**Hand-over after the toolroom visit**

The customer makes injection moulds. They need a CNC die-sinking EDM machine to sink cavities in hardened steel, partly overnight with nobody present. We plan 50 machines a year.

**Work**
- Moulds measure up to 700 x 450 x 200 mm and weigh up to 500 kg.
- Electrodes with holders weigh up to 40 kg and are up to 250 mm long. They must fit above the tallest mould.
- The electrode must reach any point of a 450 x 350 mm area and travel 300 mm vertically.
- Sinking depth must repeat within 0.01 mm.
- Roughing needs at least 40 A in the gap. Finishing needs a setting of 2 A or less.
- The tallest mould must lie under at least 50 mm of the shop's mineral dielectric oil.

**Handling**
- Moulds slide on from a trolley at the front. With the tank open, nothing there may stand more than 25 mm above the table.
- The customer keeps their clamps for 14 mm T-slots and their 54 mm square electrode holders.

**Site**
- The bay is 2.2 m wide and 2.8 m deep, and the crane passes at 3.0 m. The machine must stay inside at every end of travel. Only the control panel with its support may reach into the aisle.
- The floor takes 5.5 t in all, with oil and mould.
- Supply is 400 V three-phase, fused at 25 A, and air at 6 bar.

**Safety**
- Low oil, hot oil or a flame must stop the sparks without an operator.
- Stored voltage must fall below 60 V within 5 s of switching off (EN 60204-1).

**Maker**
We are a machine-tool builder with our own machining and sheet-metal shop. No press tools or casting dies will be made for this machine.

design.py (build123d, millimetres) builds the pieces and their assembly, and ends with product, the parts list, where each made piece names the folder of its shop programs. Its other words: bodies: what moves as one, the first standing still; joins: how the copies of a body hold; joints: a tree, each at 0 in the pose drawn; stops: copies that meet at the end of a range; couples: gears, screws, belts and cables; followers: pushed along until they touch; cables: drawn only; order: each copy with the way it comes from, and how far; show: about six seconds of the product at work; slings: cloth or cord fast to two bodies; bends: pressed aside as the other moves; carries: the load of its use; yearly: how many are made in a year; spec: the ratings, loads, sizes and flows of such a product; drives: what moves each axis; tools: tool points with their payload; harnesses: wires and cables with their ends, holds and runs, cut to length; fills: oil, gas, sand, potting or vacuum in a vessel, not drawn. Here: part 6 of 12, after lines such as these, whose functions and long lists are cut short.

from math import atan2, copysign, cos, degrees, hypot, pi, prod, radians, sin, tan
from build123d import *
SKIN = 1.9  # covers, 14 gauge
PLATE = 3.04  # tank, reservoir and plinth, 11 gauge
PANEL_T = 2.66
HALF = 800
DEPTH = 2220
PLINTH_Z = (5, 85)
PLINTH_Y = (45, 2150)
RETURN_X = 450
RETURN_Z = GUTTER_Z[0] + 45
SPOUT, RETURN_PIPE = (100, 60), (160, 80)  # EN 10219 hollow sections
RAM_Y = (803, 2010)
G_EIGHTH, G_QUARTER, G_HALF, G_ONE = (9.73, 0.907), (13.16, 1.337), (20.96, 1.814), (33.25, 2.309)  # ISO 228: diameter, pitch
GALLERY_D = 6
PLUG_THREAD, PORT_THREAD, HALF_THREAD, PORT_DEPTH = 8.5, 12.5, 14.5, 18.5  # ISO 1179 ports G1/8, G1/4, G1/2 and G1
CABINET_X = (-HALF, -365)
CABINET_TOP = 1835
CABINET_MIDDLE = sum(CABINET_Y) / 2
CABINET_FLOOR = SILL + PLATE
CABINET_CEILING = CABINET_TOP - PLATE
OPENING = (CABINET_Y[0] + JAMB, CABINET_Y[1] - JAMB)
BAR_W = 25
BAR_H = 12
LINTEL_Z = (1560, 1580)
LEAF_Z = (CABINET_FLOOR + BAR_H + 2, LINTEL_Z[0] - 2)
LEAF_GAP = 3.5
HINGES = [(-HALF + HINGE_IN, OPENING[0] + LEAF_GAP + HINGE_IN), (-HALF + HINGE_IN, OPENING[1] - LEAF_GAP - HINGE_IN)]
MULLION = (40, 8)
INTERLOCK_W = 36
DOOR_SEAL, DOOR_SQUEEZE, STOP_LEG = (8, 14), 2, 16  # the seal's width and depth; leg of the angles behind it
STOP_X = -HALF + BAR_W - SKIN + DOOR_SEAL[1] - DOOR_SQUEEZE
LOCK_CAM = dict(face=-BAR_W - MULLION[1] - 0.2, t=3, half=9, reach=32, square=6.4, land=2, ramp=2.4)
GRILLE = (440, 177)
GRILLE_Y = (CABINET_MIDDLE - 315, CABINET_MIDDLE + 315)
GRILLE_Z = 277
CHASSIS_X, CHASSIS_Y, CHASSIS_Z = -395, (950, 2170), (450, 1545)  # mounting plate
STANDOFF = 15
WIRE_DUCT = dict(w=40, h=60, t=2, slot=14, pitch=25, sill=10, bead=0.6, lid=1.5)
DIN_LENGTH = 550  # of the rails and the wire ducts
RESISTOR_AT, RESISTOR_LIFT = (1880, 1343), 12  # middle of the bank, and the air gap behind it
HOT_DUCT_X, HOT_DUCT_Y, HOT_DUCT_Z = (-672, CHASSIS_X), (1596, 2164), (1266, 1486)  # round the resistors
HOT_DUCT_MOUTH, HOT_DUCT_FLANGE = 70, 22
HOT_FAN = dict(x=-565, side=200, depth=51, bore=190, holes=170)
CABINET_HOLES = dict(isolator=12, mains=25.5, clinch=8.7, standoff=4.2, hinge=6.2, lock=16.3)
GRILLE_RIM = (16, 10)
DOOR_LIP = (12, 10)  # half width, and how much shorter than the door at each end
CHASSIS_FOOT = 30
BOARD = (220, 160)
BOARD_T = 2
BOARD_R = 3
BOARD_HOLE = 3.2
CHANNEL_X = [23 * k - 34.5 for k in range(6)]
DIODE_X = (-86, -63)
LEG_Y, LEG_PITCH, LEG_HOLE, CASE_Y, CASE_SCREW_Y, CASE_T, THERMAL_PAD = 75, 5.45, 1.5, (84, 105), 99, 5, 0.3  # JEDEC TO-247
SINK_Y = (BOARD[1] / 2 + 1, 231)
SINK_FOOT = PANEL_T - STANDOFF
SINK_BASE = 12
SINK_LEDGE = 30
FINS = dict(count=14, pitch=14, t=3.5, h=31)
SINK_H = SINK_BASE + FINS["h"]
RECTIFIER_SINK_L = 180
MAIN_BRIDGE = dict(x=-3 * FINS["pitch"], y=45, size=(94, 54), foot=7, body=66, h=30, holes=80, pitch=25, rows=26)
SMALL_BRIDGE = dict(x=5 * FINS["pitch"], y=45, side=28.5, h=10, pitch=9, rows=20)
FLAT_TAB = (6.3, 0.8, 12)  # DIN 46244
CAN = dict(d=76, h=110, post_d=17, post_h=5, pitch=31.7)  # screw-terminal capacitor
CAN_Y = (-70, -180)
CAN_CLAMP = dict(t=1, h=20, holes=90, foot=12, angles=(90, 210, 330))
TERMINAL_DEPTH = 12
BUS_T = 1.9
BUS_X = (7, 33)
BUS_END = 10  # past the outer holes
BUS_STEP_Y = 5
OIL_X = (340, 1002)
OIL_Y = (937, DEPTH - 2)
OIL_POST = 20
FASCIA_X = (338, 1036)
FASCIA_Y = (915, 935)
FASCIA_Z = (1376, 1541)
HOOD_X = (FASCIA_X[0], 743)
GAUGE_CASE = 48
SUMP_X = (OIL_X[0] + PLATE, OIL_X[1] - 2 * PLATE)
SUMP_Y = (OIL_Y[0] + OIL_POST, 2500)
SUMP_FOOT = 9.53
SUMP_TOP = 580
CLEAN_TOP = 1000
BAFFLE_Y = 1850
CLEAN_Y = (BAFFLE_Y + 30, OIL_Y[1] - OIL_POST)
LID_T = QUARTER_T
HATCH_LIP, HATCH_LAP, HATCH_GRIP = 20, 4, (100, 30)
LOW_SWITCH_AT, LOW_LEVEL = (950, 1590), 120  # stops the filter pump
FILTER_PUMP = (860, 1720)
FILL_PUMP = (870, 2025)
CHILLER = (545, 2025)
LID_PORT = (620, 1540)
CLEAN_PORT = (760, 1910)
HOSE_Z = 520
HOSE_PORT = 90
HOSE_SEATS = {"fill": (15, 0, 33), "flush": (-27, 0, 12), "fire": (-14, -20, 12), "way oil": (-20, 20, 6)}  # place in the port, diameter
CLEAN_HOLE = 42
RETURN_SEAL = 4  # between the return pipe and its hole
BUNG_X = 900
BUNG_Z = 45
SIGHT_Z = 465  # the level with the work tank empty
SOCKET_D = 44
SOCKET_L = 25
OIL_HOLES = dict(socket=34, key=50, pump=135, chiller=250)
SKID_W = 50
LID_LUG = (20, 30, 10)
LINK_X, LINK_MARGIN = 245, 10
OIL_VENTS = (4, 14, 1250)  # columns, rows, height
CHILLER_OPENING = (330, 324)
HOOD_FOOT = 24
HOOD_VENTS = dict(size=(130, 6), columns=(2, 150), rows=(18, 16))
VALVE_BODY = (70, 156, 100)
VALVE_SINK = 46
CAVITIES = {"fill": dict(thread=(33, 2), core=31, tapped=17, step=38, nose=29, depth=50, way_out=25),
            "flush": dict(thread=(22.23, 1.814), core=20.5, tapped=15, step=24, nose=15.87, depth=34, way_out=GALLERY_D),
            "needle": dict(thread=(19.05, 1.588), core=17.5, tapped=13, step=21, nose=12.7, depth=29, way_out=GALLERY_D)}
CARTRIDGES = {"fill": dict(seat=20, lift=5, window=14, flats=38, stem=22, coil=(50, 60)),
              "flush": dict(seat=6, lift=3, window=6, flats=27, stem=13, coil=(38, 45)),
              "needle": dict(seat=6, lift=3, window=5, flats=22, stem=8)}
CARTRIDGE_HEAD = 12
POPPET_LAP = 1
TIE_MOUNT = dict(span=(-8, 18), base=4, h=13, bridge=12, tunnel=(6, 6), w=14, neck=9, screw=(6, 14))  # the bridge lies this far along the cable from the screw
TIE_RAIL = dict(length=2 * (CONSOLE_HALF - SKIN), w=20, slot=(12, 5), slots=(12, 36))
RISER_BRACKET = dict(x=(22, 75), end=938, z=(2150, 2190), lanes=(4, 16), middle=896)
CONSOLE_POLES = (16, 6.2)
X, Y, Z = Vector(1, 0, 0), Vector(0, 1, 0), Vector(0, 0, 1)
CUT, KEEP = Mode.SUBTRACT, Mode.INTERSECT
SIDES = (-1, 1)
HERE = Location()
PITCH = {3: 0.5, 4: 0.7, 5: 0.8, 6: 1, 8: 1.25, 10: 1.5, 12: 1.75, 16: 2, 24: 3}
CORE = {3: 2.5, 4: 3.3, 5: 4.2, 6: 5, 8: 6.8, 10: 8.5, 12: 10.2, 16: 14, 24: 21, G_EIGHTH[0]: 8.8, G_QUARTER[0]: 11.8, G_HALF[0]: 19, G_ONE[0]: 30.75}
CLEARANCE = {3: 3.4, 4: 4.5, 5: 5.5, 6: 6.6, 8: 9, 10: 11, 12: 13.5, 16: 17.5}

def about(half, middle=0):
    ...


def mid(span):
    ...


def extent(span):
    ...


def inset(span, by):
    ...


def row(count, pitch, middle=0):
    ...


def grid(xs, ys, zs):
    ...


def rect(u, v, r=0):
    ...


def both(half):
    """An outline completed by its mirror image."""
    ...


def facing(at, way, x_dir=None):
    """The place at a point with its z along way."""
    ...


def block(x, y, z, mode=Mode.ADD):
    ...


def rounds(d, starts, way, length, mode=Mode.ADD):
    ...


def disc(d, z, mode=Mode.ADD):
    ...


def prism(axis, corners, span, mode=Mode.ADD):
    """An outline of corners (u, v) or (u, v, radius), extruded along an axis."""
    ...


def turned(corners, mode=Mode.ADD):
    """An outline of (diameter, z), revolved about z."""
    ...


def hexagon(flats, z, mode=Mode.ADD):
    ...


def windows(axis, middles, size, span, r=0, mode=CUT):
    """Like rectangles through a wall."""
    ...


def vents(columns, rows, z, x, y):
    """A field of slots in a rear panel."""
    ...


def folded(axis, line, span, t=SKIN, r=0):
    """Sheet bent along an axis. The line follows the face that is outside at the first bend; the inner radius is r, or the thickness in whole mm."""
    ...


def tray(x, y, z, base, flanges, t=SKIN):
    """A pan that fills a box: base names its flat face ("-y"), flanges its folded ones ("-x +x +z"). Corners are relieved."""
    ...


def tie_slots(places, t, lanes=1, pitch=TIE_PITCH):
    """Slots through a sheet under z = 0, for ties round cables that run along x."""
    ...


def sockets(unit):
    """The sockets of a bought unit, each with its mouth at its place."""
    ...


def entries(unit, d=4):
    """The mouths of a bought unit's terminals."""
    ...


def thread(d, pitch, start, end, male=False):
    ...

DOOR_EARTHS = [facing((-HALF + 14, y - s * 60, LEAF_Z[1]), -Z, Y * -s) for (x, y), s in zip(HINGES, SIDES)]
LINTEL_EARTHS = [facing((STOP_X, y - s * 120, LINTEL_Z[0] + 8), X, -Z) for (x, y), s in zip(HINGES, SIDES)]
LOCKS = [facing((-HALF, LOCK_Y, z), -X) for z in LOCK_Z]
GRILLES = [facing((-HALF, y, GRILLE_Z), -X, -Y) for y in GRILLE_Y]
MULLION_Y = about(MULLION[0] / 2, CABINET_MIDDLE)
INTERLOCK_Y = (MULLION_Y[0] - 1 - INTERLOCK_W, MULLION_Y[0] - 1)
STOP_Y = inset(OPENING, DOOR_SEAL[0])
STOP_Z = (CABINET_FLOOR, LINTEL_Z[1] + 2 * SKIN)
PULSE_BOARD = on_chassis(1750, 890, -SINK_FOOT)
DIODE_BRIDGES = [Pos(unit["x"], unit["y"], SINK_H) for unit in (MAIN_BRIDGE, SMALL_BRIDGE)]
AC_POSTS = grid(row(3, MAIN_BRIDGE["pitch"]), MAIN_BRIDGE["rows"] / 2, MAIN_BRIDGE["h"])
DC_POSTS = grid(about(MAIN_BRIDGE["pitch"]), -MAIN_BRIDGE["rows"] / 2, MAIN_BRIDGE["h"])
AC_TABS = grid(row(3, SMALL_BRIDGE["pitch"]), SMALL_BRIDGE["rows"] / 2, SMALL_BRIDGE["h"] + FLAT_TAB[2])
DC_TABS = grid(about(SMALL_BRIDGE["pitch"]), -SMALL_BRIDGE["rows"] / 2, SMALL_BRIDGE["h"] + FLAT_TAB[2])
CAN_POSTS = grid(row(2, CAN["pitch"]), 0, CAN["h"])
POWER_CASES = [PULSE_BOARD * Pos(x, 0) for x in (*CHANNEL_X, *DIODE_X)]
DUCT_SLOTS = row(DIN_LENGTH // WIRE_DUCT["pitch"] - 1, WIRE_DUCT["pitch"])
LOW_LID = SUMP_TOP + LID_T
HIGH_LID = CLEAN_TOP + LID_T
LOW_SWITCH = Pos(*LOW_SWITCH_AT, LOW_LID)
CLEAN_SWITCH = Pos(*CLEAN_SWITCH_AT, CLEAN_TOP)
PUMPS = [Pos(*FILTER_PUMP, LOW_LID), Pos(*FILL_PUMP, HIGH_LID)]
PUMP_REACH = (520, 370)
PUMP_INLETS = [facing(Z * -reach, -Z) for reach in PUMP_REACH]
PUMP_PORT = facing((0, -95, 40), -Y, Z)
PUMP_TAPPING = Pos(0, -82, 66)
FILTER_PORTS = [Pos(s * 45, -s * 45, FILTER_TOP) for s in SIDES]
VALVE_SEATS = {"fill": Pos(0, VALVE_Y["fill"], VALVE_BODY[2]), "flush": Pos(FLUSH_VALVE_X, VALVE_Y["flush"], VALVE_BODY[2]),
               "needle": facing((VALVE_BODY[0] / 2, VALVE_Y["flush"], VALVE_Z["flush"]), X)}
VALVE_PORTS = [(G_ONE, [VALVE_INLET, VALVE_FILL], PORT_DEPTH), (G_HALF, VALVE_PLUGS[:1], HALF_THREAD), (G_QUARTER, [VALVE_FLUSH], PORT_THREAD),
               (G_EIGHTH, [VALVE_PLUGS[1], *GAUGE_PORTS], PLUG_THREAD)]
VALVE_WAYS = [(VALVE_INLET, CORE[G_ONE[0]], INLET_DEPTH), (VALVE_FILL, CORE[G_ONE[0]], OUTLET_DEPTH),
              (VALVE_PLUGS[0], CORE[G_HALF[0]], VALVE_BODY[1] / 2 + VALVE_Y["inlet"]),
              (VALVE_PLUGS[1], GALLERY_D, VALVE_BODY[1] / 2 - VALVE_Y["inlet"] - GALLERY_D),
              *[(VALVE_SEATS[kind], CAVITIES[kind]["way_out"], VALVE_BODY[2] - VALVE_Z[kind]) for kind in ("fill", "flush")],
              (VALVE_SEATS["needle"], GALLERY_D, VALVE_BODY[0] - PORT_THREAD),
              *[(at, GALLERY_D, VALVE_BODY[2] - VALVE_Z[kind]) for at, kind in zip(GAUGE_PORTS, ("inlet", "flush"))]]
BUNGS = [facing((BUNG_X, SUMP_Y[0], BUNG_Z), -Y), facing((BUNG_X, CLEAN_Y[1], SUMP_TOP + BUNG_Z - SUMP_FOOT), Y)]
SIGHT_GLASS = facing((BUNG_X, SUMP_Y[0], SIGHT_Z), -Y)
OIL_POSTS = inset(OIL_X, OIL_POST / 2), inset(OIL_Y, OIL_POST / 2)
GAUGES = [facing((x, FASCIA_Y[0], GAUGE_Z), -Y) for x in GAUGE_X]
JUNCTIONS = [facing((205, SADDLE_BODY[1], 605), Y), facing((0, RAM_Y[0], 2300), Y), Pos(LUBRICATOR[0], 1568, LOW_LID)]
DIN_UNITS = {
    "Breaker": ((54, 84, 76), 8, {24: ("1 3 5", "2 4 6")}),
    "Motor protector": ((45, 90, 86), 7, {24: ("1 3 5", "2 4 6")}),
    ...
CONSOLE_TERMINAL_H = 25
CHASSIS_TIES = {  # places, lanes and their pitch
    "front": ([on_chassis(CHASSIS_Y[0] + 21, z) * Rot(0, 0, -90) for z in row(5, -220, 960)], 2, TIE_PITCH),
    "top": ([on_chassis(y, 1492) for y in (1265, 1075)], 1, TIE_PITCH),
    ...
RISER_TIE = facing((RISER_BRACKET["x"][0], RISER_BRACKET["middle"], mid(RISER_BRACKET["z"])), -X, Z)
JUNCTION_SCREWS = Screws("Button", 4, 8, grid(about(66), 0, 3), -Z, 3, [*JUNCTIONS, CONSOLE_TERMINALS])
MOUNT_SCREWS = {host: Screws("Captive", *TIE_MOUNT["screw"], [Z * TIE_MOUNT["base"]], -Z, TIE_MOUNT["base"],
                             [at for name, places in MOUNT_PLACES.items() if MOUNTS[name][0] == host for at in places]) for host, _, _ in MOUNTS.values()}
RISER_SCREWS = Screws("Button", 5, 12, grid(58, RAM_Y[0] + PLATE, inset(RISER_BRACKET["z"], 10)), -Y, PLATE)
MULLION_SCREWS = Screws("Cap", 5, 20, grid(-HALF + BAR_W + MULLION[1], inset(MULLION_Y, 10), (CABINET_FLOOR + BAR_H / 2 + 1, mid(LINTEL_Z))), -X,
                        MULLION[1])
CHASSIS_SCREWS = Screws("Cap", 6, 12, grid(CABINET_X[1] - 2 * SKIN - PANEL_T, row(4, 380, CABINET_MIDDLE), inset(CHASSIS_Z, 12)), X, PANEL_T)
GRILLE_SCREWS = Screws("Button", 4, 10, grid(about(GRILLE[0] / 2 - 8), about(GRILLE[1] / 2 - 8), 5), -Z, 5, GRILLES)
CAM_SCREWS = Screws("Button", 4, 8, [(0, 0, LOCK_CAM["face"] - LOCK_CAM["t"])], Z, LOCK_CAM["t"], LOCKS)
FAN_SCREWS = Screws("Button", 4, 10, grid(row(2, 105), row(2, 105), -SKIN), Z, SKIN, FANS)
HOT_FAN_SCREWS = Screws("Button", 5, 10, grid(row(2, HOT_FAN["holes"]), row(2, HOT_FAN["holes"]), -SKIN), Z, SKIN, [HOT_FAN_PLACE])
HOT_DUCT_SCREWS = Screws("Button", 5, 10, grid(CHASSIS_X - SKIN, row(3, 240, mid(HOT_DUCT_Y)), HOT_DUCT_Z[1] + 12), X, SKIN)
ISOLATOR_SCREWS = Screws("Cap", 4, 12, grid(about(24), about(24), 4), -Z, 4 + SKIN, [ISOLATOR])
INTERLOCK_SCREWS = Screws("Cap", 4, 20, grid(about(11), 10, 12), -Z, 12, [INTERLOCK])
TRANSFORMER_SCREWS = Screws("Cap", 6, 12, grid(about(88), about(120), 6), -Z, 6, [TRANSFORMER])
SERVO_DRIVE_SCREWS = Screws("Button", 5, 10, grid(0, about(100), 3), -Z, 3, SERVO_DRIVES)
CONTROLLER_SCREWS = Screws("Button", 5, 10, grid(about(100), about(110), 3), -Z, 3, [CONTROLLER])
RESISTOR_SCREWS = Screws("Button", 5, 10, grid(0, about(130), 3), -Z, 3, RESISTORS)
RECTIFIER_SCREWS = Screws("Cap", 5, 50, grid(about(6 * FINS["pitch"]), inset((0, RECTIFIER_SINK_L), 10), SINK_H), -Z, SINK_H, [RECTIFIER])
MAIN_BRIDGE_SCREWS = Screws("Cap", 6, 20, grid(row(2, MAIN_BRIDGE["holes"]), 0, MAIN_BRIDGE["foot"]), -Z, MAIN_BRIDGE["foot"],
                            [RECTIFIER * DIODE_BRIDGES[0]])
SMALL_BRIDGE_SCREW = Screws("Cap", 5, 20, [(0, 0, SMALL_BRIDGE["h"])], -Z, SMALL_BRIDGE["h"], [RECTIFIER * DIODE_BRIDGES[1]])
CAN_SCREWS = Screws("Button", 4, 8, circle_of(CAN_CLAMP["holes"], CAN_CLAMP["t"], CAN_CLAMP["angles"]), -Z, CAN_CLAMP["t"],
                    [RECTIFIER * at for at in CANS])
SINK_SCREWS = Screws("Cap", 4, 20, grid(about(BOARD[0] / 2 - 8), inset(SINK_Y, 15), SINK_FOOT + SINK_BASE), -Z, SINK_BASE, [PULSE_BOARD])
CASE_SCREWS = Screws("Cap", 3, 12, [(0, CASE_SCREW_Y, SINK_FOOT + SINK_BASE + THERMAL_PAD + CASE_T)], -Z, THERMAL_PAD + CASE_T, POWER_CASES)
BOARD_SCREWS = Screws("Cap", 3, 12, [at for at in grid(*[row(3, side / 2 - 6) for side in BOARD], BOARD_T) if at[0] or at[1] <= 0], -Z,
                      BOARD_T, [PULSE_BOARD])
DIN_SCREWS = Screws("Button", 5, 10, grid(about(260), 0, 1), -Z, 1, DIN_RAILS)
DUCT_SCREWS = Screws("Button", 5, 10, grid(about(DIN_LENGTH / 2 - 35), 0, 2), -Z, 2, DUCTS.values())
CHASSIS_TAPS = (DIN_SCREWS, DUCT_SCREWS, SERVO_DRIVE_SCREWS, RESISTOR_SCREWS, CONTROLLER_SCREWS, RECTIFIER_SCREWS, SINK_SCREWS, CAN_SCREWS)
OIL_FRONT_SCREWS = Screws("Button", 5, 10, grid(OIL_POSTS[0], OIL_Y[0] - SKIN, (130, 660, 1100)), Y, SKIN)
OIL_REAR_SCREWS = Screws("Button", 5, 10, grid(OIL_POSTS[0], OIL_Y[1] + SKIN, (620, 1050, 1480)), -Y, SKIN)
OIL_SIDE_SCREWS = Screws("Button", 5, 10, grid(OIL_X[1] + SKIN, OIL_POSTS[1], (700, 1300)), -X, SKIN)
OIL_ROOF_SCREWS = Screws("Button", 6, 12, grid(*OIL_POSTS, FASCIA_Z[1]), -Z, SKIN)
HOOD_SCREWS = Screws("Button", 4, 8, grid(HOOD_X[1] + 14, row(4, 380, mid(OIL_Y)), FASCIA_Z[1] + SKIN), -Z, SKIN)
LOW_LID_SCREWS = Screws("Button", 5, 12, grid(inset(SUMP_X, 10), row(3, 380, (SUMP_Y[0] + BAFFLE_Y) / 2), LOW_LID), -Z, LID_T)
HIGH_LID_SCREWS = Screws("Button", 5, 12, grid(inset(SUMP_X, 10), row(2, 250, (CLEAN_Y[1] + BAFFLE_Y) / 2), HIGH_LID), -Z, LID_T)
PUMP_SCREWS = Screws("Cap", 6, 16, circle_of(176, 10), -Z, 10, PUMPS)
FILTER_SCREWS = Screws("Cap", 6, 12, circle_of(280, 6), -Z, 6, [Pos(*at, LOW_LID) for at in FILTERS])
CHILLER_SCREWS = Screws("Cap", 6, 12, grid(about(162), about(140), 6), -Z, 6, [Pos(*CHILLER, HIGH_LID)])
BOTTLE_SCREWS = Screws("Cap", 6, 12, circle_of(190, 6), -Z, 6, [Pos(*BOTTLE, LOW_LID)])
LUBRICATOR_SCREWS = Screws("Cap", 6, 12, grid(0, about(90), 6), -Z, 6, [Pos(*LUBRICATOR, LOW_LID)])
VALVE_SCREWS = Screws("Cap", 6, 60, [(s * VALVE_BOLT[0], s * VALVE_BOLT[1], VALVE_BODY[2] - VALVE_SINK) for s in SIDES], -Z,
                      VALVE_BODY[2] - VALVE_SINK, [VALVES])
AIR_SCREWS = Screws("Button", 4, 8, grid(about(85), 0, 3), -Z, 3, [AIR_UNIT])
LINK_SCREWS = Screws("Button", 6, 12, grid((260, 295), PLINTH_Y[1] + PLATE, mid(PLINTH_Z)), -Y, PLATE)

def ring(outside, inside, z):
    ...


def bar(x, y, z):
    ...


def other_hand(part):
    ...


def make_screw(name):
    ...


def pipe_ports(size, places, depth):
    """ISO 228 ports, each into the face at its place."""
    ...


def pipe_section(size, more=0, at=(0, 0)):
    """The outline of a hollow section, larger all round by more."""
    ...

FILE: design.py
def make_sill_stop():
    top = CABINET_FLOOR + BAR_H + DOOR_SEAL[0]
    with BuildPart() as p:
        folded(Y, [(STOP_X + STOP_LEG, CABINET_FLOOR), (STOP_X, CABINET_FLOOR), (STOP_X, top)], STOP_Y)
        block((STOP_X, STOP_X + 5), MULLION_Y, (CABINET_FLOOR, top), CUT)
    return p.part


def make_lintel_stop():
    foot = LINTEL_Z[0] - DOOR_SEAL[0]
    with BuildPart() as p:
        folded(Y, [(-HALF + BAR_W - STOP_LEG, STOP_Z[1]), (STOP_X + SKIN, STOP_Z[1]), (STOP_X + SKIN, foot)], STOP_Y)
        block((STOP_X - 3, STOP_X + SKIN), (INTERLOCK_Y[0] - 1, MULLION_Y[1]), (foot, STOP_Z[1]), CUT)
        rounds(4, [at.position for at in LINTEL_EARTHS], X, SKIN, CUT)  # earth studs
    return p.part


def make_door_seal(jamb, sill_end, lintel_end):
    """It runs along the sill, up a jamb and along the lintel"""
    inner, z = jamb + copysign(DOOR_SEAL[0], sill_end - jamb), (CABINET_FLOOR + BAR_H, LINTEL_Z[0])
    low, high = inset(z, DOOR_SEAL[0])
    with BuildPart() as p:
        prism(X, [(sill_end, z[0]), (jamb, z[0]), (jamb, z[1]), (lintel_end, z[1]), (lintel_end, high), (inner, high), (inner, low), (sill_end, low)],
              (STOP_X - DOOR_SEAL[1], STOP_X))
    return p.part


def make_cabinet_top_rail():
    return bar((-HALF, -HALF + BAR_W), OPENING, (CABINET_CEILING - BAR_H, CABINET_CEILING))


def make_cabinet_top_panel():
    with BuildPart() as p:
        tray((-HALF, -HALF + BAR_W), inset(OPENING, 2), (LINTEL_Z[1], CABINET_CEILING - BAR_H), "-x", "-y +y -z +z")
    return p.part


def make_mullion():
    with BuildPart() as p:
        block((-HALF + BAR_W, -HALF + BAR_W + MULLION[1]), MULLION_Y, (CABINET_FLOOR + 0.5, LINTEL_Z[1] - 2))
        MULLION_SCREWS.clear()
    return p.part


def door_leaf(y, k):
    tray((-HALF, -HALF + BAR_W - SKIN), y, LEAF_Z, "-x", "-y +y -z +z")
    windows(X, [(GRILLE_Y[k], GRILLE_Z)], [size - 2 * rim for size, rim in zip(GRILLE, GRILLE_RIM)], (-HALF, -HALF + SKIN), 3)
    rounds(CABINET_HOLES["hinge"], [(*HINGES[k], LEAF_Z[0])], Z, extent(LEAF_Z), CUT)
    GRILLE_SCREWS.tap([GRILLES[k]])
    rounds(4, [DOOR_EARTHS[k].position], -Z, SKIN, CUT)  # earth stud


def make_front_door():
    with BuildPart() as p:
        door_leaf((OPENING[0] + LEAF_GAP, CABINET_MIDDLE - 1), 0)
        rounds(CABINET_HOLES["lock"], [lock.position for lock in LOCKS], X, SKIN, CUT)
    return p.part


def make_rear_door():
    with BuildPart() as p:
        door_leaf((CABINET_MIDDLE + 1, OPENING[1] - LEAF_GAP), 1)
    return p.part


def make_door_lip():
    return bar((-HALF + BAR_W - SKIN, -HALF + BAR_W), about(DOOR_LIP[0], CABINET_MIDDLE), inset(LEAF_Z, DOOR_LIP[1]))


def make_hinge_screw():  # ISO 7379 shoulder screw
    with BuildPart() as p:
        turned([(0, -9), (5, -9), (5, 0), (6, 0), (6, 4.2), (10, 4.2), (10, 8.7), (0, 8.7)])
        hexagon(3, (6, 9), CUT)
    return p.part


def make_lock_housing():
    with BuildPart() as p:
        turned([(10.1, 5), (18, 5), (22, 2), (22, 0), (16, 0), (16, -BAR_W - 7), (10.1, -BAR_W - 7)])
    return p.part


def make_lock_barrel():
    face, square = LOCK_CAM["face"], about(LOCK_CAM["square"] / 2 - 0.05)
    with BuildPart() as p:
        disc(10, (face, 5))
        block(about(1.5), about(4), (5, 9))
        block(square, square, (face - LOCK_CAM["t"] + 0.4, face))
        CAM_SCREWS.clear()
        CAM_SCREWS.tap()
    return p.part


def make_lock_cam():  # sits on the barrel's square; its ramps draw the door on its seal
    face, t, half, reach, square, land, ramp = LOCK_CAM.values()
    with BuildPart() as p:
        prism(Z, rect((-half, reach), about(half), 5), (face - t, face))
        for s in SIDES:
            prism(X, [(s * land, face), (s * half, face - ramp), (s * half, face)], (square, reach), CUT)
        block(about(square / 2), about(square / 2), (face - t, face), CUT)
    return p.part


def make_grille():
    with BuildPart() as p:
        prism(Z, rect(about(GRILLE[0] / 2), about(GRILLE[1] / 2), 4), (0, 8))
        for y in row(15, 10.5):  # louvres shed downward
            prism(X, [(y - 1, 0), (y + 6, 0), (y + 1, 8), (y - 6, 8)], about(GRILLE[0] / 2 - GRILLE_RIM[0]), CUT)
        GRILLE_SCREWS.clear(sink=3)
    return p.part


def make_eye_bolt():  # DIN 580 M10
    with BuildPart() as p:
        with Locations(facing((0, 0, 24), Y)):
            Torus(16, 4.5)
        disc(25, (0, 7))
        disc(10, (-17, 0))
    return p.part


# Inside the cabinet; units stand on z = 0 with y upward
def make_chassis():
    foot, (low, high) = CABINET_X[1] - 2 * SKIN, CHASSIS_Z
    face, (lower, upper) = CHASSIS_X + PANEL_T, inset(CHASSIS_Z, CHASSIS_FOOT)
    with BuildPart() as p:
        folded(Y, [(foot, low), (foot, lower), (face, lower), (face, upper), (foot, upper), (foot, high)], CHASSIS_Y, PANEL_T)
        CHASSIS_SCREWS.clear()
        for screws in (*CHASSIS_TAPS, HOT_DUCT_SCREWS):
            screws.tap(screws.places)
        BOARD_SCREWS.bore(CABINET_HOLES["standoff"], 0, BOARD_T + STANDOFF, [PULSE_BOARD])  # clinch standoffs M3
        for places, lanes, pitch in CHASSIS_TIES.values():
            tie_slots(places, PANEL_T, lanes, pitch)
    return p.part


def make_servo_drive():
    with BuildPart() as p:
        block(about(35), about(108), (0, 3))
        block((-35, 15), about(88), (0, 170))
        windows(X, [(0, z) for z in row(12, 12, 80)], (176, 3), (15, 35), mode=Mode.ADD)
        sockets("Servo drive")
        SERVO_DRIVE_SCREWS.clear()
    return p.part


def make_controller():
    with BuildPart() as p:
        block(about(120), about(118), (0, 3))
        prism(Z, rect(about(120), about(98), 4), (0, 85))
        sockets("Controller")
        windows(Z, [(x, 30) for x in row(14, 14)], (5, 100), (82, 85))
        CONTROLLER_SCREWS.clear()
    return p.part


def make_resistor():
    with BuildPart() as p:
        prism(Y, rect(about(30), (RESISTOR_LIFT, RESISTOR_LIFT + 30), 3), about(118))
        windows(Y, [(x, RESISTOR_LIFT + 30) for x in row(6, 9)], (4, 6), about(118))
        for s in SIDES:
            prism(X, [(s * y, z) for y, z in ((115, 0), (138, 0), (138, 3), (118, 3), (118, RESISTOR_LIFT), (115, RESISTOR_LIFT))], about(22))
        block(about(24), (-100, -84), (RESISTOR_LIFT + 24, RESISTOR_LIFT + 46))  # ceramic terminal block
        entries("Resistor", 5)
        RESISTOR_SCREWS.clear()
    return p.part


# The resistors give off 2.4 kW at full current. Their fan draws 600 m3/h up between them and blows it out at the rear, 12 K warmer
def make_resistor_duct():
    (front, back), (low, top) = HOT_DUCT_X, HOT_DUCT_Z
    with BuildPart() as p:
        folded(Y, [(front, low), (front, top), (back - SKIN, top), (back - SKIN, top + HOT_DUCT_FLANGE)], HOT_DUCT_Y)
        HOT_DUCT_SCREWS.clear()
    return p.part


def make_duct_end():
    """With the duct's floor, which leaves a mouth along the plate."""
    (front, back), (low, top), end = HOT_DUCT_X, HOT_DUCT_Z, HOT_DUCT_Y[0] - SKIN
    with BuildPart() as p:
        folded(X, [(end, mid(HOT_DUCT_Z)), (end, low), (HOT_DUCT_Y[1], low)], (front + SKIN, back - HOT_DUCT_MOUTH))
        prism(Y, [(back, low + 5), (front, low + 5), (front, top, 4), (back, top)], (end, HOT_DUCT_Y[0]))
    return p.part


def make_duct_outlet():
    (front, back), (low, top), end = HOT_DUCT_X, HOT_DUCT_Z, HOT_DUCT_Y[1]
    with BuildPart() as p:
        prism(Y, [(back, low), (front, low), (front, top, 4), (back, top)], (end, end + SKIN))
        rounds(HOT_FAN["bore"], [(HOT_FAN["x"], end, mid(HOT_DUCT_Z))], Y, SKIN, CUT)
    return p.part


def make_resistor_fan():
    half, depth, bore = HOT_FAN["side"] / 2, HOT_FAN["depth"], HOT_FAN["bore"]
    with BuildPart() as p:
        prism(Z, rect(about(half), about(half), 8), (0, depth))
        disc(bore, (0, depth), CUT)
        disc(80, (2, depth - 2))
        with PolarLocations(66, 7):
            block(about(31), about(1), (4, depth - 4))
        sockets("Resistor fan")
        HOT_FAN_SCREWS.tap()
    return p.part


def post_threads(posts):
    return [thread(6, PITCH[6], at, Vector(at) - Z * TERMINAL_DEPTH) for at in posts]


def make_main_bridge():
    (length, width), posts, h = MAIN_BRIDGE["size"], AC_POSTS + DC_POSTS, MAIN_BRIDGE["h"]
    with BuildPart() as p:
        prism(Z, rect(about(length / 2), about(width / 2), 4), (0, MAIN_BRIDGE["foot"]))
        prism(Z, rect(about(MAIN_BRIDGE["body"] / 2), about(width / 2), 2), (0, h - 2))
        windows(Z, [at[:2] for at in posts], (14, 14), (0, h), 1, Mode.ADD)
        rounds(6, posts, -Z, TERMINAL_DEPTH, CUT)
        MAIN_BRIDGE_SCREWS.clear()
    return p.part


def make_ignition_bridge():
    half, h = SMALL_BRIDGE["side"] / 2, SMALL_BRIDGE["h"]
    with BuildPart() as p:
        prism(Z, rect(about(half), about(half), 2), (0, h))
        windows(Z, [at[:2] for at in AC_TABS + DC_TABS], FLAT_TAB[:2], (h, h + FLAT_TAB[2]), mode=Mode.ADD)
        SMALL_BRIDGE_SCREW.clear()
    return p.part


def make_capacitor():
    deck = CAN["h"] - CAN["post_h"]
    with BuildPart() as p:
        turned([(0, 0), (CAN["d"], 0), (CAN["d"], deck - 12), (CAN["d"] - 4, deck - 9), (CAN["d"], deck - 6), (CAN["d"], deck, 2), (0, deck)])
        rounds(CAN["post_d"], CAN_POSTS, -Z, CAN["post_h"])
        rounds(6, CAN_POSTS, -Z, TERMINAL_DEPTH, CUT)
    return p.part


def make_capacitor_clamp():
    t, h, r = CAN_CLAMP["t"], CAN_CLAMP["h"], CAN["d"] / 2
    with BuildPart() as p:
        disc(CAN["d"] + 2 * t, (0, h))
        with Locations([Rot(0, 0, angle) for angle in CAN_CLAMP["angles"]]):
            block((0, (CAN_CLAMP["holes"] + CAN_CLAMP["foot"]) / 2), about(CAN_CLAMP["foot"] / 2), (0, t))
        block(about(2 + t), (-r - 12, 0), (0, h))  # ears, and the screw that draws them together
        block(about(2), (-r - 12, 0), (0, h), CUT)
        rounds(4, [(-9, -r - 7, h / 2)], X, 12)
        rounds(7, grid((-6, 2 + t), -r - 7, h / 2), X, 3)
        disc(CAN["d"], (0, h), CUT)
        CAN_SCREWS.clear()
    return p.part


def make_bleeder():
    """Its two tags lie under a capacitor's terminal screws."""
    tags = row(2, CAN["pitch"])
    with BuildPart() as p:
        windows(Z, [(x, 8) for x in tags], (12, 28), (0, FLAT_TAB[1]), 2, Mode.ADD)
        windows(Z, [(x, 19) for x in tags], (6, FLAT_TAB[1]), (0, 10), mode=Mode.ADD)
        block(about(37.5), about(9.5, 19), (10, 29))
        rounds(CLEARANCE[6], grid(tags, 0, 0), Z, FLAT_TAB[1], CUT)
    return p.part


def make_plus_bar():
    """From the main bridge up to the two capacitors, about the line through their middles."""
    low, post = SINK_H + MAIN_BRIDGE["h"], MAIN_BRIDGE["y"] - MAIN_BRIDGE["rows"] / 2
    with BuildPart() as p:
        folded(X, [(post + BUS_END, low), (BUS_STEP_Y, low), (BUS_STEP_Y, CAN["h"]), (CAN_Y[1] - BUS_END, CAN["h"])], BUS_X, BUS_T)
        rounds(CLEARANCE[6], [(MAIN_BRIDGE["pitch"], post, low), *grid(CAN["pitch"] / 2, CAN_Y, CAN["h"])], Z, BUS_T, CUT)
    return p.part


def make_minus_bar():
    return other_hand(make_plus_bar())


def heat_sink_section():
    root = SINK_FOOT + SINK_BASE
    fins = [corner for x in row(FINS["count"], FINS["pitch"]) for left, right in [about(FINS["t"] / 2, x)]
            for corner in ((left, root), (left + 0.5, root + FINS["h"]), (right - 0.5, root + FINS["h"]), (right, root))]
    return [*both([(BOARD[0] / 2, root), (BOARD[0] / 2, SINK_FOOT)]), *fins]


def heat_sink_ledge():
    """Where the fins make room for the transistors and the diodes."""
    root = SINK_FOOT + SINK_BASE
    return about(BOARD[0] / 2), (SINK_Y[0], SINK_Y[0] + SINK_LEDGE), (root, root + FINS["h"])


def make_heat_sink():
    with BuildPart() as p:
        prism(Y, heat_sink_section(), SINK_Y)
        block(*heat_sink_ledge(), CUT)
        SINK_SCREWS.clear()
        CASE_SCREWS.tap([PULSE_BOARD.inverse() * at for at in POWER_CASES])
    return p.part


def rectifier_sink_section():
    """The same extrusion, standing on its fins."""
    return [(x, SINK_FOOT + SINK_H - z) for x, z in heat_sink_section()]


def make_rectifier_sink():
    with BuildPart() as p:
        prism(Y, rectifier_sink_section(), (0, RECTIFIER_SINK_L))
        RECTIFIER_SCREWS.clear()
        for screws, at in zip((MAIN_BRIDGE_SCREWS, SMALL_BRIDGE_SCREW), DIODE_BRIDGES):
            screws.bore(screws.d, screws.grip, screws.grip + SINK_BASE, [at])  # tapped through, between two fins
    return p.part


def make_power_case(legs):
    """JEDEC TO-247 on its back, with its legs bent down into the board."""
    tab = SINK_FOOT + SINK_BASE + THERMAL_PAD
    with BuildPart() as p:
        block(about(7.9), CASE_Y, (tab, tab + CASE_T))
        for x in row(legs, 2 * LEG_PITCH / (legs - 1)):
            block(about(0.6, x), (LEG_Y, CASE_Y[0]), about(0.3, tab + 2.7))
            block(about(0.6, x), about(0.3, LEG_Y), (-1.5, tab + 3))
        CASE_SCREWS.clear()
    return p.part


def make_thermal_pad():
    with BuildPart() as p:
        block(about(10), inset(CASE_Y, -2), (SINK_FOOT + SINK_BASE, SINK_FOOT + SINK_BASE + THERMAL_PAD))
        CASE_SCREWS.clear()
    return p.part


def make_pulse_board():
    legs = [leg for x in CHANNEL_X for leg in row(3, LEG_PITCH, x)] + [leg for x in DIODE_X for leg in about(LEG_PITCH, x)]
    with BuildPart() as p:
        prism(Z, rect(about(BOARD[0] / 2), about(BOARD[1] / 2), BOARD_R), (0, BOARD_T))
        BOARD_SCREWS.bore(BOARD_HOLE, 0, BOARD_T, [HERE])
        rounds(LEG_HOLE, grid(legs, LEG_Y, 0), Z, BOARD_T, CUT)
    return p.part

def make_din_rail():  # EN 60715, 35 x 7.5
    with BuildPart() as p:
        prism(X, both([(13.5, 0), (13.5, 6.5), (17.5, 6.5), (17.5, 7.5), (12.5, 7.5), (12.5, 1)]), about(DIN_LENGTH / 2))
        DIN_SCREWS.clear()
    return p.part


def make_din_unit(unit):
    """A unit that snaps on the rail, with its terminals above and below."""
    (width, height, depth), mouth, rows = DIN_UNITS[unit]
    shoulder, poles = depth - 16, len(rows[min(rows)][0].split())
    with BuildPart() as p:
        prism(X, both([(17.6, 7.5), (17.6, 6.4), (16.9, 6.4), (17.9, 3), (height / 2, 3), (height / 2, shoulder), (height / 4, shoulder),
                       (height / 4, depth)]), about(width / 2))
        rounds(5, grid(row(poles, width / poles), about(height / 2 - 10), shoulder), -Z, 5, CUT)
        entries(unit, mouth)
    return p.part


def make_wire_duct():
    half, h, t, sill = WIRE_DUCT["w"] / 2, WIRE_DUCT["h"], WIRE_DUCT["t"], WIRE_DUCT["sill"]
    with BuildPart() as p:
        prism(X, both([(half, 0), (half, h - 4), (half + WIRE_DUCT["bead"], h - 3.4), (half, h), (half - t, h), (half - t, t)]), about(DIN_LENGTH / 2))
        windows(Y, [(x, h / 2 + sill) for x in DUCT_SLOTS], (WIRE_DUCT["slot"], h), about(2 * half))
        block(about(WIRE_DUCT["pitch"]), about(2 * half), (t, h), CUT)  # the middle fingers are broken out, for a branch
        DUCT_SCREWS.clear()
    return p.part


def make_duct_lid():
    half, h, t = WIRE_DUCT["w"] / 2, WIRE_DUCT["h"], WIRE_DUCT["lid"]
    inside = half + WIRE_DUCT["bead"] + 0.1
    with BuildPart() as p:
        prism(X, both([(inside + t, h + t), (inside + t, h - 7), (inside, h - 7), (half, h - 4), (inside, h - 3.3), (inside, h)]), about(DIN_LENGTH / 2))
    return p.part


def make_transformer():
    with BuildPart() as p:
        windows(Z, [(0, y) for y in about(120)], (200, 50), (0, 6), mode=Mode.ADD)
        block(about(45), about(170), (6, 310))
        windows(Z, [(0, y) for y in row(3, 120)], (150, 112), (70, 246), 25, Mode.ADD)
        block(about(20), about(130), (310, 335))
        windows(Z, [(-32, y) for y in row(9, 28)], (24, 26), (310, 350), 2, Mode.ADD)  # fuse holders of the three secondaries
        entries("Transformer", 7)
        TRANSFORMER_SCREWS.clear()
    return p.part


def make_fan():
    with BuildPart() as p:
        prism(Z, rect(about(60), about(60), 5), (0, 38))
        disc(114, (0, 38), CUT)
        disc(50, (2, 36))
        with PolarLocations(40, 7):
            block(about(19), about(1), (4, 34))
        sockets("Fan")
        FAN_SCREWS.tap()
    return p.part


def make_isolator():
    with BuildPart() as p:
        prism(Z, rect(about(32), about(36), 3), (-70, -SKIN))
        entries("Main switch", 7)
        ISOLATOR_SCREWS.tap()
    return p.part


def make_isolator_handle():
    with BuildPart() as p:
        prism(Z, rect(about(32), about(32), 4), (0, 4))
        disc(48, (4, 16))
        prism(Z, rect(about(6), about(28), 4), (16, 32))
        ISOLATOR_SCREWS.clear()
    return p.part


def make_mains_gland():
    with BuildPart() as p:
        disc(25, (-10, 28))
        hexagon(30, (0, 6))
        hexagon(29, (12, 26))
        disc(15, (-10, 28), CUT)
    return p.part


def make_interlock():
    with BuildPart() as p:
        prism(Z, rect(about(INTERLOCK_W / 2), (-30, 18), 2), (0, 12))
        INTERLOCK_SCREWS.clear()
    return p.part


# Oil unit. The settling room has 1 m2 and holds 455 l; the work tank takes 295 l, which lowers its level from 465 to 170. The clean room
# stands over it and holds 75 l
def make_reservoir_shell():
    with BuildPart() as p:
        folded(X, [(SUMP_Y[0], SUMP_TOP), (SUMP_Y[0], SUMP_FOOT), (SUMP_Y[1], SUMP_FOOT), (SUMP_Y[1], SUMP_TOP)], SUMP_X, PLATE)
        prism(Y, pipe_section(RETURN_PIPE, RETURN_SEAL, (RETURN_X, RETURN_Z)), (SUMP_Y[0], SUMP_Y[0] + PLATE), CUT)
        rounds(HOSE_PORT, [(LID_PORT[0], SUMP_Y[0], HOSE_Z)], Y, PLATE, CUT)  # lines, above the oil
        with Locations(BUNGS[0], SIGHT_GLASS):
            disc(OIL_HOLES["socket"], (-PLATE, 0), CUT)
    return p.part


def make_reservoir_side():
    with BuildPart() as p:
        block((0, PLATE), SUMP_Y, (SUMP_FOOT, SUMP_TOP))
        block((0, PLATE), (BAFFLE_Y, CLEAN_Y[1]), (SUMP_TOP, CLEAN_TOP))
    return p.part


def make_reservoir_baffle():
    """Two stand before the clean room. The filter pump's 110 l/min run 13 deep over the lower one, and fall back between them."""
    return bar(SUMP_X, (0, PLATE), (SUMP_TOP - CLEAN_TOP, 0))


def make_clean_room_floor():
    with BuildPart() as p:
        folded(X, [(CLEAN_Y[0], SUMP_TOP), (CLEAN_Y[1], SUMP_TOP), (CLEAN_Y[1], CLEAN_TOP)], SUMP_X, PLATE)
        with Locations(BUNGS[1]):
            disc(OIL_HOLES["socket"], (-PLATE, 0), CUT)
    return p.part


def make_reservoir_socket():  # ISO 228 G1
    return ring(SOCKET_D, G_ONE[0], (-SOCKET_L, 0))


def make_sludge_hatch():
    """Lifts off behind the housing, for filling and for raking out the settling room."""
    x, y = inset(SUMP_X, -PLATE - HATCH_LAP), (DEPTH + 1, SUMP_Y[1] + HATCH_LAP)
    with BuildPart() as p:
        tray(x, y, (SUMP_TOP - HATCH_LIP, SUMP_TOP + SKIN), "+z", "-x +x +y")
        windows(Z, [(mid(x), mid(y))], HATCH_GRIP, (SUMP_TOP, SUMP_TOP + SKIN), 12)
    return p.part


def make_hose_seal():
    with BuildPart() as p:
        add(make_blind_grommet(HOSE_PORT, PLATE))
        for x, y, d in HOSE_SEATS.values():
            rounds(d, [(x, y, 0)], Z, PLATE + 3, CUT)
    return p.part


def make_low_switch():
    level = LOW_LEVEL - LOW_LID
    with BuildPart() as p:
        hexagon(41, (0, 10))
        disc(30, (10, 40))
        disc(G_ONE[0], (-14, 0))
        disc(8, (level - 25, 0))
        disc(28, about(15, level))
        sockets("Low level switch")
    return p.part


def make_reservoir_skid():
    return bar(SUMP_X, about(SKID_W / 2), (0, SUMP_FOOT))


def make_lid_lug():
    width, length, t = LID_LUG
    with BuildPart() as p:
        block(about(width / 2), about(length / 2), (-t, 0))
        disc(LOW_LID_SCREWS.d, (-t, 0), CUT)
    return p.part


def make_settling_lid():
    with BuildPart() as p:
        block(inset(SUMP_X, -PLATE), (SUMP_Y[0] + 1, BAFFLE_Y - 1), (SUMP_TOP, LOW_LID))
        rounds(OIL_HOLES["pump"], [(*FILTER_PUMP, SUMP_TOP)], Z, LID_T, CUT)
        rounds(HOSE_PORT, [(*LID_PORT, SUMP_TOP)], Z, LID_T, CUT)
        pipe_ports(G_ONE, [LOW_SWITCH], LID_T)
        LOW_LID_SCREWS.clear()
        PUMP_SCREWS.tap(PUMPS[:1])
        for screws in (FILTER_SCREWS, BOTTLE_SCREWS, LUBRICATOR_SCREWS, VALVE_SCREWS, MOUNT_SCREWS["Settling lid"]):
            screws.tap(screws.places)
        JUNCTION_SCREWS.tap(JUNCTIONS[2:])
    return p.part


def make_clean_lid():
    with BuildPart() as p:
        block(inset(SUMP_X, -PLATE), (BAFFLE_Y, CLEAN_Y[1] - 1), (CLEAN_TOP, HIGH_LID))
        rounds(OIL_HOLES["pump"], [(*FILL_PUMP, CLEAN_TOP)], Z, LID_T, CUT)
        rounds(OIL_HOLES["chiller"], [(*CHILLER, CLEAN_TOP)], Z, LID_T, CUT)
        rounds(CLEAN_HOLE, [(*CLEAN_PORT, CLEAN_TOP)], Z, LID_T, CUT)
        rounds(CLEARANCE[10], [CLEAN_SWITCH.position], Z, LID_T, CUT)
        HIGH_LID_SCREWS.clear()
        PUMP_SCREWS.tap(PUMPS[1:])
        for screws in (CHILLER_SCREWS, MOUNT_SCREWS["Clean lid"]):
            screws.tap(screws.places)
    return p.part


def oil_post(foot, panel_screws):
    """Tapped through both ways, so that one post serves the left and the right corner."""
    with BuildPart() as p:
        block(about(OIL_POST / 2), about(OIL_POST / 2), (foot, FASCIA_Z[1] - SKIN))
        for screws in (panel_screws, OIL_SIDE_SCREWS):
            rounds(screws.d, [Z * z - screws.way * OIL_POST / 2 for z in {h.Z for h in screws.heads}], screws.way, OIL_POST, CUT)
        OIL_ROOF_SCREWS.tap([Pos(-OIL_POSTS[0][0], -OIL_POSTS[1][0], 0)])
    return p.part


def make_oil_post():
    return oil_post(0, OIL_FRONT_SCREWS)


def make_rear_oil_post():
    return oil_post(SUMP_TOP, OIL_REAR_SCREWS)


def make_oil_link():
    with BuildPart() as p:
        folded(Z, [(LINK_X, PLINTH_Y[1]), (OIL_X[0], PLINTH_Y[1]), (OIL_X[0], OIL_Y[1] - 0.5)], inset(PLINTH_Z, LINK_MARGIN), PLATE)
        LINK_SCREWS.clear()
    return p.part


# Covers of the oil unit
def make_oil_front():
    with BuildPart() as p:
        block((FASCIA_X[0], OIL_X[1] + SKIN), (OIL_Y[0] - SKIN, OIL_Y[0]), (PLINTH_Z[0], FASCIA_Z[0] - 0.5))
        prism(Y, pipe_section(RETURN_PIPE, 2, (RETURN_X, RETURN_Z)), (OIL_Y[0] - SKIN, OIL_Y[0]), CUT)
        rounds(HOSE_PORT, [(LID_PORT[0], OIL_Y[0], HOSE_Z)], -Y, SKIN, CUT)  # hoses
        rounds(OIL_HOLES["key"], grid(BUNG_X, OIL_Y[0], (BUNG_Z, SIGHT_Z)), -Y, SKIN, CUT)  # drain plug and sight glass
        OIL_FRONT_SCREWS.clear()
    return p.part


def make_oil_rear():
    y = (OIL_Y[1], OIL_Y[1] + SKIN)
    with BuildPart() as p:
        block((FASCIA_X[0], OIL_X[1] + SKIN), y, (SUMP_TOP + 1, FASCIA_Z[1] - 3))
        vents(*OIL_VENTS, mid(OIL_X), y)
        rounds(OIL_HOLES["key"], [(BUNG_X, y[0], BUNGS[1].position.Z)], Y, SKIN, CUT)  # drain plug
        OIL_REAR_SCREWS.clear()
    return p.part


def make_oil_side():  # comes off for the filters
    outer, z = OIL_X[1] + SKIN, (SUMP_TOP - HATCH_LIP, FASCIA_Z[0] - 1)
    with BuildPart() as p:
        folded(Y, [(outer, z[0]), (outer, z[1]), (outer - OIL_POST, z[1])], inset(OIL_Y, OIL_POST + 2))
        block((OIL_X[1], outer), OIL_Y, (z[0], z[1] - 5))
        OIL_SIDE_SCREWS.clear()
    return p.part


def make_oil_roof():
    (left, right), (low, top) = FASCIA_X, FASCIA_Z
    with BuildPart() as p:
        folded(Y, [(left, top), (right, top), (right, low), (OIL_X[1] + SKIN + 1, low)], (FASCIA_Y[1], DEPTH))
        windows(Z, [CHILLER], CHILLER_OPENING, (top - SKIN, top), 10)
        OIL_ROOF_SCREWS.clear()
        HOOD_SCREWS.tap()
    return p.part


def make_gauge_panel():
    with BuildPart() as p:
        tray(FASCIA_X, FASCIA_Y, FASCIA_Z, "-y", "-x +x -z +z")
        rounds(GAUGE_CASE + 0.5, [g.position for g in GAUGES], Y, SKIN, CUT)
    return p.part


def make_cooler_hood():
    (left, right), foot = HOOD_X, FASCIA_Z[1]
    with BuildPart() as p:
        folded(Y, [(left, foot), (left, CABINET_TOP), (right, CABINET_TOP), (right, foot + SKIN), (right + HOOD_FOOT, foot + SKIN)],
               (FASCIA_Y[1] + SKIN, DEPTH - SKIN))
        slots = [(x, y) for x in row(*HOOD_VENTS["columns"], mid(HOOD_X)) for y in row(*HOOD_VENTS["rows"], CHILLER[1])]
        windows(Z, slots, HOOD_VENTS["size"], (CABINET_TOP - SKIN, CABINET_TOP), 2)
        HOOD_SCREWS.clear()
    return p.part


def make_hood_end():
    with BuildPart() as p:
        prism(Y, [(HOOD_X[0], FASCIA_Z[1]), (HOOD_X[1], FASCIA_Z[1]), (HOOD_X[1], CABINET_TOP, 4), (HOOD_X[0], CABINET_TOP, 4)], (0, SKIN))
    return p.part


def make_gauge(bezel):
    with BuildPart() as p:
        turned([(0, -20), (GAUGE_CASE, -20), (GAUGE_CASE, 0), (bezel, 0), (bezel, 3), (bezel - 4, 6), (GAUGE_CASE, 6), (GAUGE_CASE - 2, 2), (0, 2)])
        with PolarLocations(19, 11, -45, 270, endpoint=True):
            block(about(2), about(0.4), (1.7, 2), CUT)
        prism(Z, [(3, -5), (5, -3), (-12, 12)], (2, 3))
    return p.part


# Units on the reservoir; each stands on z = 0
def make_pump(k):
    reach = PUMP_REACH[k]
    with BuildPart() as p:
        turned([(0, -reach), (128, -reach), (128, 90 - reach), (70, 110 - reach), (70, 0), (200, 0), (200, 10), (110, 10), (110, 70), (140, 80),
                (140, 270, 15), (0, 270)])
        rounds(44, [PUMP_PORT.position], Y, 95)
        pipe_ports(G_ONE, [PUMP_PORT, PUMP_INLETS[k]], PORT_DEPTH)
        block((60, 105), about(40), (130, 210))  # terminal box
        sockets(("Filter pump", "Fill pump")[k])
        if k == 0:  # the filter gauge's tapping, which opens into the delivery port
            rounds(18, [PUMP_TAPPING.position], -Z, 8)
            pipe_ports(G_EIGHTH, [PUMP_TAPPING], PLUG_THREAD)
            rounds(GALLERY_D, [PUMP_TAPPING.position], -Z, 20, CUT)
        PUMP_SCREWS.clear()
    return p.part


def make_strainer():
    with BuildPart() as p:
        turned([(25, -10), (G_ONE[0], -10), (G_ONE[0], 0), (110, 0), (110, 30), (0, 30), (0, 28), (107, 28), (107, 2), (25, 2)])
        with PolarLocations(54, 30):
            block(about(3), about(1), (5, 25), CUT)
    return p.part


def make_filter():
    with BuildPart() as p:
        turned([(0, 0), (296, 0), (296, 6), (250, 6), (250, 470), (270, 470), (270, 490), (180, 520), (0, 525)])
        rounds(44, [at.position for at in FILTER_PORTS], -Z, 45)
        pipe_ports(G_ONE, FILTER_PORTS, PORT_DEPTH)
        FILTER_SCREWS.clear()
    return p.part


def make_chiller():
    with BuildPart() as p:
        block(about(172), about(155), (0, 6))
        prism(Z, rect(about(150), about(155), 10), (0, 760))
        disc(240, (750, 760), CUT)
        windows(X, [(0, z) for z in row(14, 24, 300)], (250, 12), (146, 150))
        turned([(200, 0), (230, 0), (230, -380), (200, -380)])  # cooling coil
        sockets("Chiller")
        CHILLER_SCREWS.clear()
    return p.part


def make_extinguisher():
    with BuildPart() as p:
        turned([(0, 0), (210, 0), (210, 6), (160, 6), (160, 440, 55), (36, 450), (36, 520), (0, 520)])
        sockets("Extinguisher")
        BOTTLE_SCREWS.clear()
    return p.part


def make_lubricator():
    with BuildPart() as p:
        block(about(40), about(100), (0, 6))
        prism(Z, rect(about(60), about(75), 12), (0, 140))
        prism(Z, rect(about(50), about(65), 5), (140, 230))
        sockets("Lubricator")
        LUBRICATOR_SCREWS.clear()
    return p.part


def make_valve_block():
    """The pump's oil goes by the fill valve to the tank, and by the flushing valve and the needle valve to the nozzles."""
    width, length, height = VALVE_BODY
    with BuildPart() as p:
        block(about(width / 2), about(length / 2), (0, height))
        for size, places, depth in VALVE_PORTS:
            pipe_ports(size, places, depth)
            with Locations(places):
                disc(CORE[size[0]], (-1.5 * depth, 0), CUT)
        for kind, cavity in CAVITIES.items():
            with Locations(VALVE_SEATS[kind]):
                disc(cavity["thread"][0], (-cavity["tapped"], 0), CUT)
                disc(cavity["core"], (-cavity["step"], 0), CUT)
                disc(cavity["nose"], (-cavity["depth"], 0), CUT)
        for mouth, d, depth in VALVE_WAYS:
            with Locations(mouth):
                disc(d, (-depth, 0), CUT)
        VALVE_SCREWS.clear(sink=VALVE_SINK)
    return p.part


def cartridge_thread(kind):
    return [thread(*CAVITIES[kind]["thread"], Z * 0, Z * (3.5 - CAVITIES[kind]["tapped"]), True)]


def make_cartridge(kind):
    """Oil comes in by the windows of the cage, and leaves through the seat in the nose."""
    cavity, valve = CAVITIES[kind], CARTRIDGES[kind]
    d, nose, neck, seat, tip = cavity["thread"][0], cavity["nose"], 3.5 - cavity["tapped"], -cavity["step"], 1 - cavity["depth"]
    top = CARTRIDGE_HEAD + (valve["coil"][1] if "coil" in valve else 15)
    with BuildPart() as p:
        turned([(0, 0), (d, 0), (d, neck), (nose - 2, neck), (nose - 2, seat), (nose, seat - 1), (nose, tip + 1), (nose - 1, tip), (0, tip)])
        hexagon(valve["flats"], (0, CARTRIDGE_HEAD))
        disc(valve["stem"], (0, top))
        disc(valve["flats"] - 4, (top, top + 10))  # the coil's nut, or the knob
        disc(valve["seat"], (tip, seat), CUT)
        disc(valve["seat"] + 2 * POPPET_LAP + 0.06, (seat, 0), CUT)
        for way in (X, Y):
            rounds(valve["window"], [Z * (seat + 0.5 + valve["window"] / 2) - way * d / 2], way, d, CUT)
        if "coil" not in valve:
            turned([(0, seat + valve["lift"]), (valve["seat"], neck), (valve["seat"], 0), (0, 0)])  # the needle
            hexagon(13, (CARTRIDGE_HEAD, CARTRIDGE_HEAD + 5))  # its lock nut
    return p.part


def make_poppet(kind):
    valve = CARTRIDGES[kind]
    with BuildPart() as p:
        disc(valve["seat"] + 2 * POPPET_LAP, (-CAVITIES[kind]["step"], -valve["lift"]))
    return p.part


def coil_plug(kind):
    """Where the lead leaves a coil's plug, EN 175301-803 form A."""
    d, length = CARTRIDGES[kind]["coil"]
    return Vector(-d / 2 - 12, 0, CARTRIDGE_HEAD + length / 2 + 30)


def make_valve_coil(kind):
    (d, length), lead = CARTRIDGES[kind]["coil"], coil_plug(kind)
    with BuildPart() as p:
        add(ring(d, CARTRIDGES[kind]["stem"], (CARTRIDGE_HEAD, CARTRIDGE_HEAD + length)))
        block(about(15, lead.X), about(14), about(14, CARTRIDGE_HEAD + length / 2))
        rounds(16, [lead], -Z, 16)
    return p.part


def make_air_unit():
    with BuildPart() as p:
        block(about(95), about(20), (0, 3))
        block(about(72), about(22), (0, 56))
        rounds(40, grid((-48, 0), -22, 32), -Y, 90)
        rounds(32, [(-48, 22, 32)], Y, 45)
        rounds(12, [(-72, 10, 32)], -X, 24)  # nipple for the shop's air hose
        sockets("Air unit")
        AIR_SCREWS.clear()
    return p.part


# Fittings of the lines
def make_junction_box():
    with BuildPart() as p:
        prism(Z, rect(about(74), about(8), 4), (0, 3))
        prism(Z, rect(about(55), about(35), 5), (0, 20))
        prism(Z, rect((-55, -35), about(35), 5), (0, 32))
        sockets("Junction box")
        JUNCTION_SCREWS.clear()
    return p.part


def make_console_terminals():
    with BuildPart() as p:
        prism(Z, rect(about(74), about(8), 4), (0, 3))
        block(about(prod(CONSOLE_POLES) / 2 + 3), about(20), (0, CONSOLE_TERMINAL_H))
        entries("Console terminals")
        JUNCTION_SCREWS.clear()
    return p.part


def make_tie_mount():
    """A saddle with a captive screw, and a bridge for the tie."""
    span, base, h, bridge, (length, height), w, neck, (d, shank) = TIE_MOUNT.values()
    with BuildPart() as p:
        prism(Z, rect(span, about(w / 2), 2), (0, base))
        block(about(length, bridge), about(neck / 2), (base, h))
        block(about(length / 2, bridge), about(w), (base, base + height), CUT)
        with Locations(Z * base):
            add(make_screw(f"Button screw M{d}x{shank}"))
    return p.part


def make_tie_rail():
    """A slotted strip, welded on by its edge at y = 0, or between the console's sides."""
    with BuildPart() as p:
        prism(Z, both([(TIE_RAIL["length"] / 2, 0), (TIE_RAIL["length"] / 2, TIE_RAIL["w"], 3)]), about(PLATE / 2))
        windows(Z, [(x, TIE_RAIL["w"] / 2) for x in row(*TIE_RAIL["slots"])], TIE_RAIL["slot"], about(PLATE / 2), 2)
    return p.part


def make_riser_bracket():
    """Holds the head's cables in the middle of the slot in the column's roof."""
    (leg, toe), end, z = (RISER_BRACKET[size] for size in ("x", "end", "z"))
    with BuildPart() as p:
        folded(Z, [(toe, RAM_Y[0]), (leg, RAM_Y[0]), (leg, end)], z, PLATE)
        tie_slots([RISER_TIE], PLATE, *RISER_BRACKET["lanes"])
        RISER_SCREWS.clear()
    return p.part
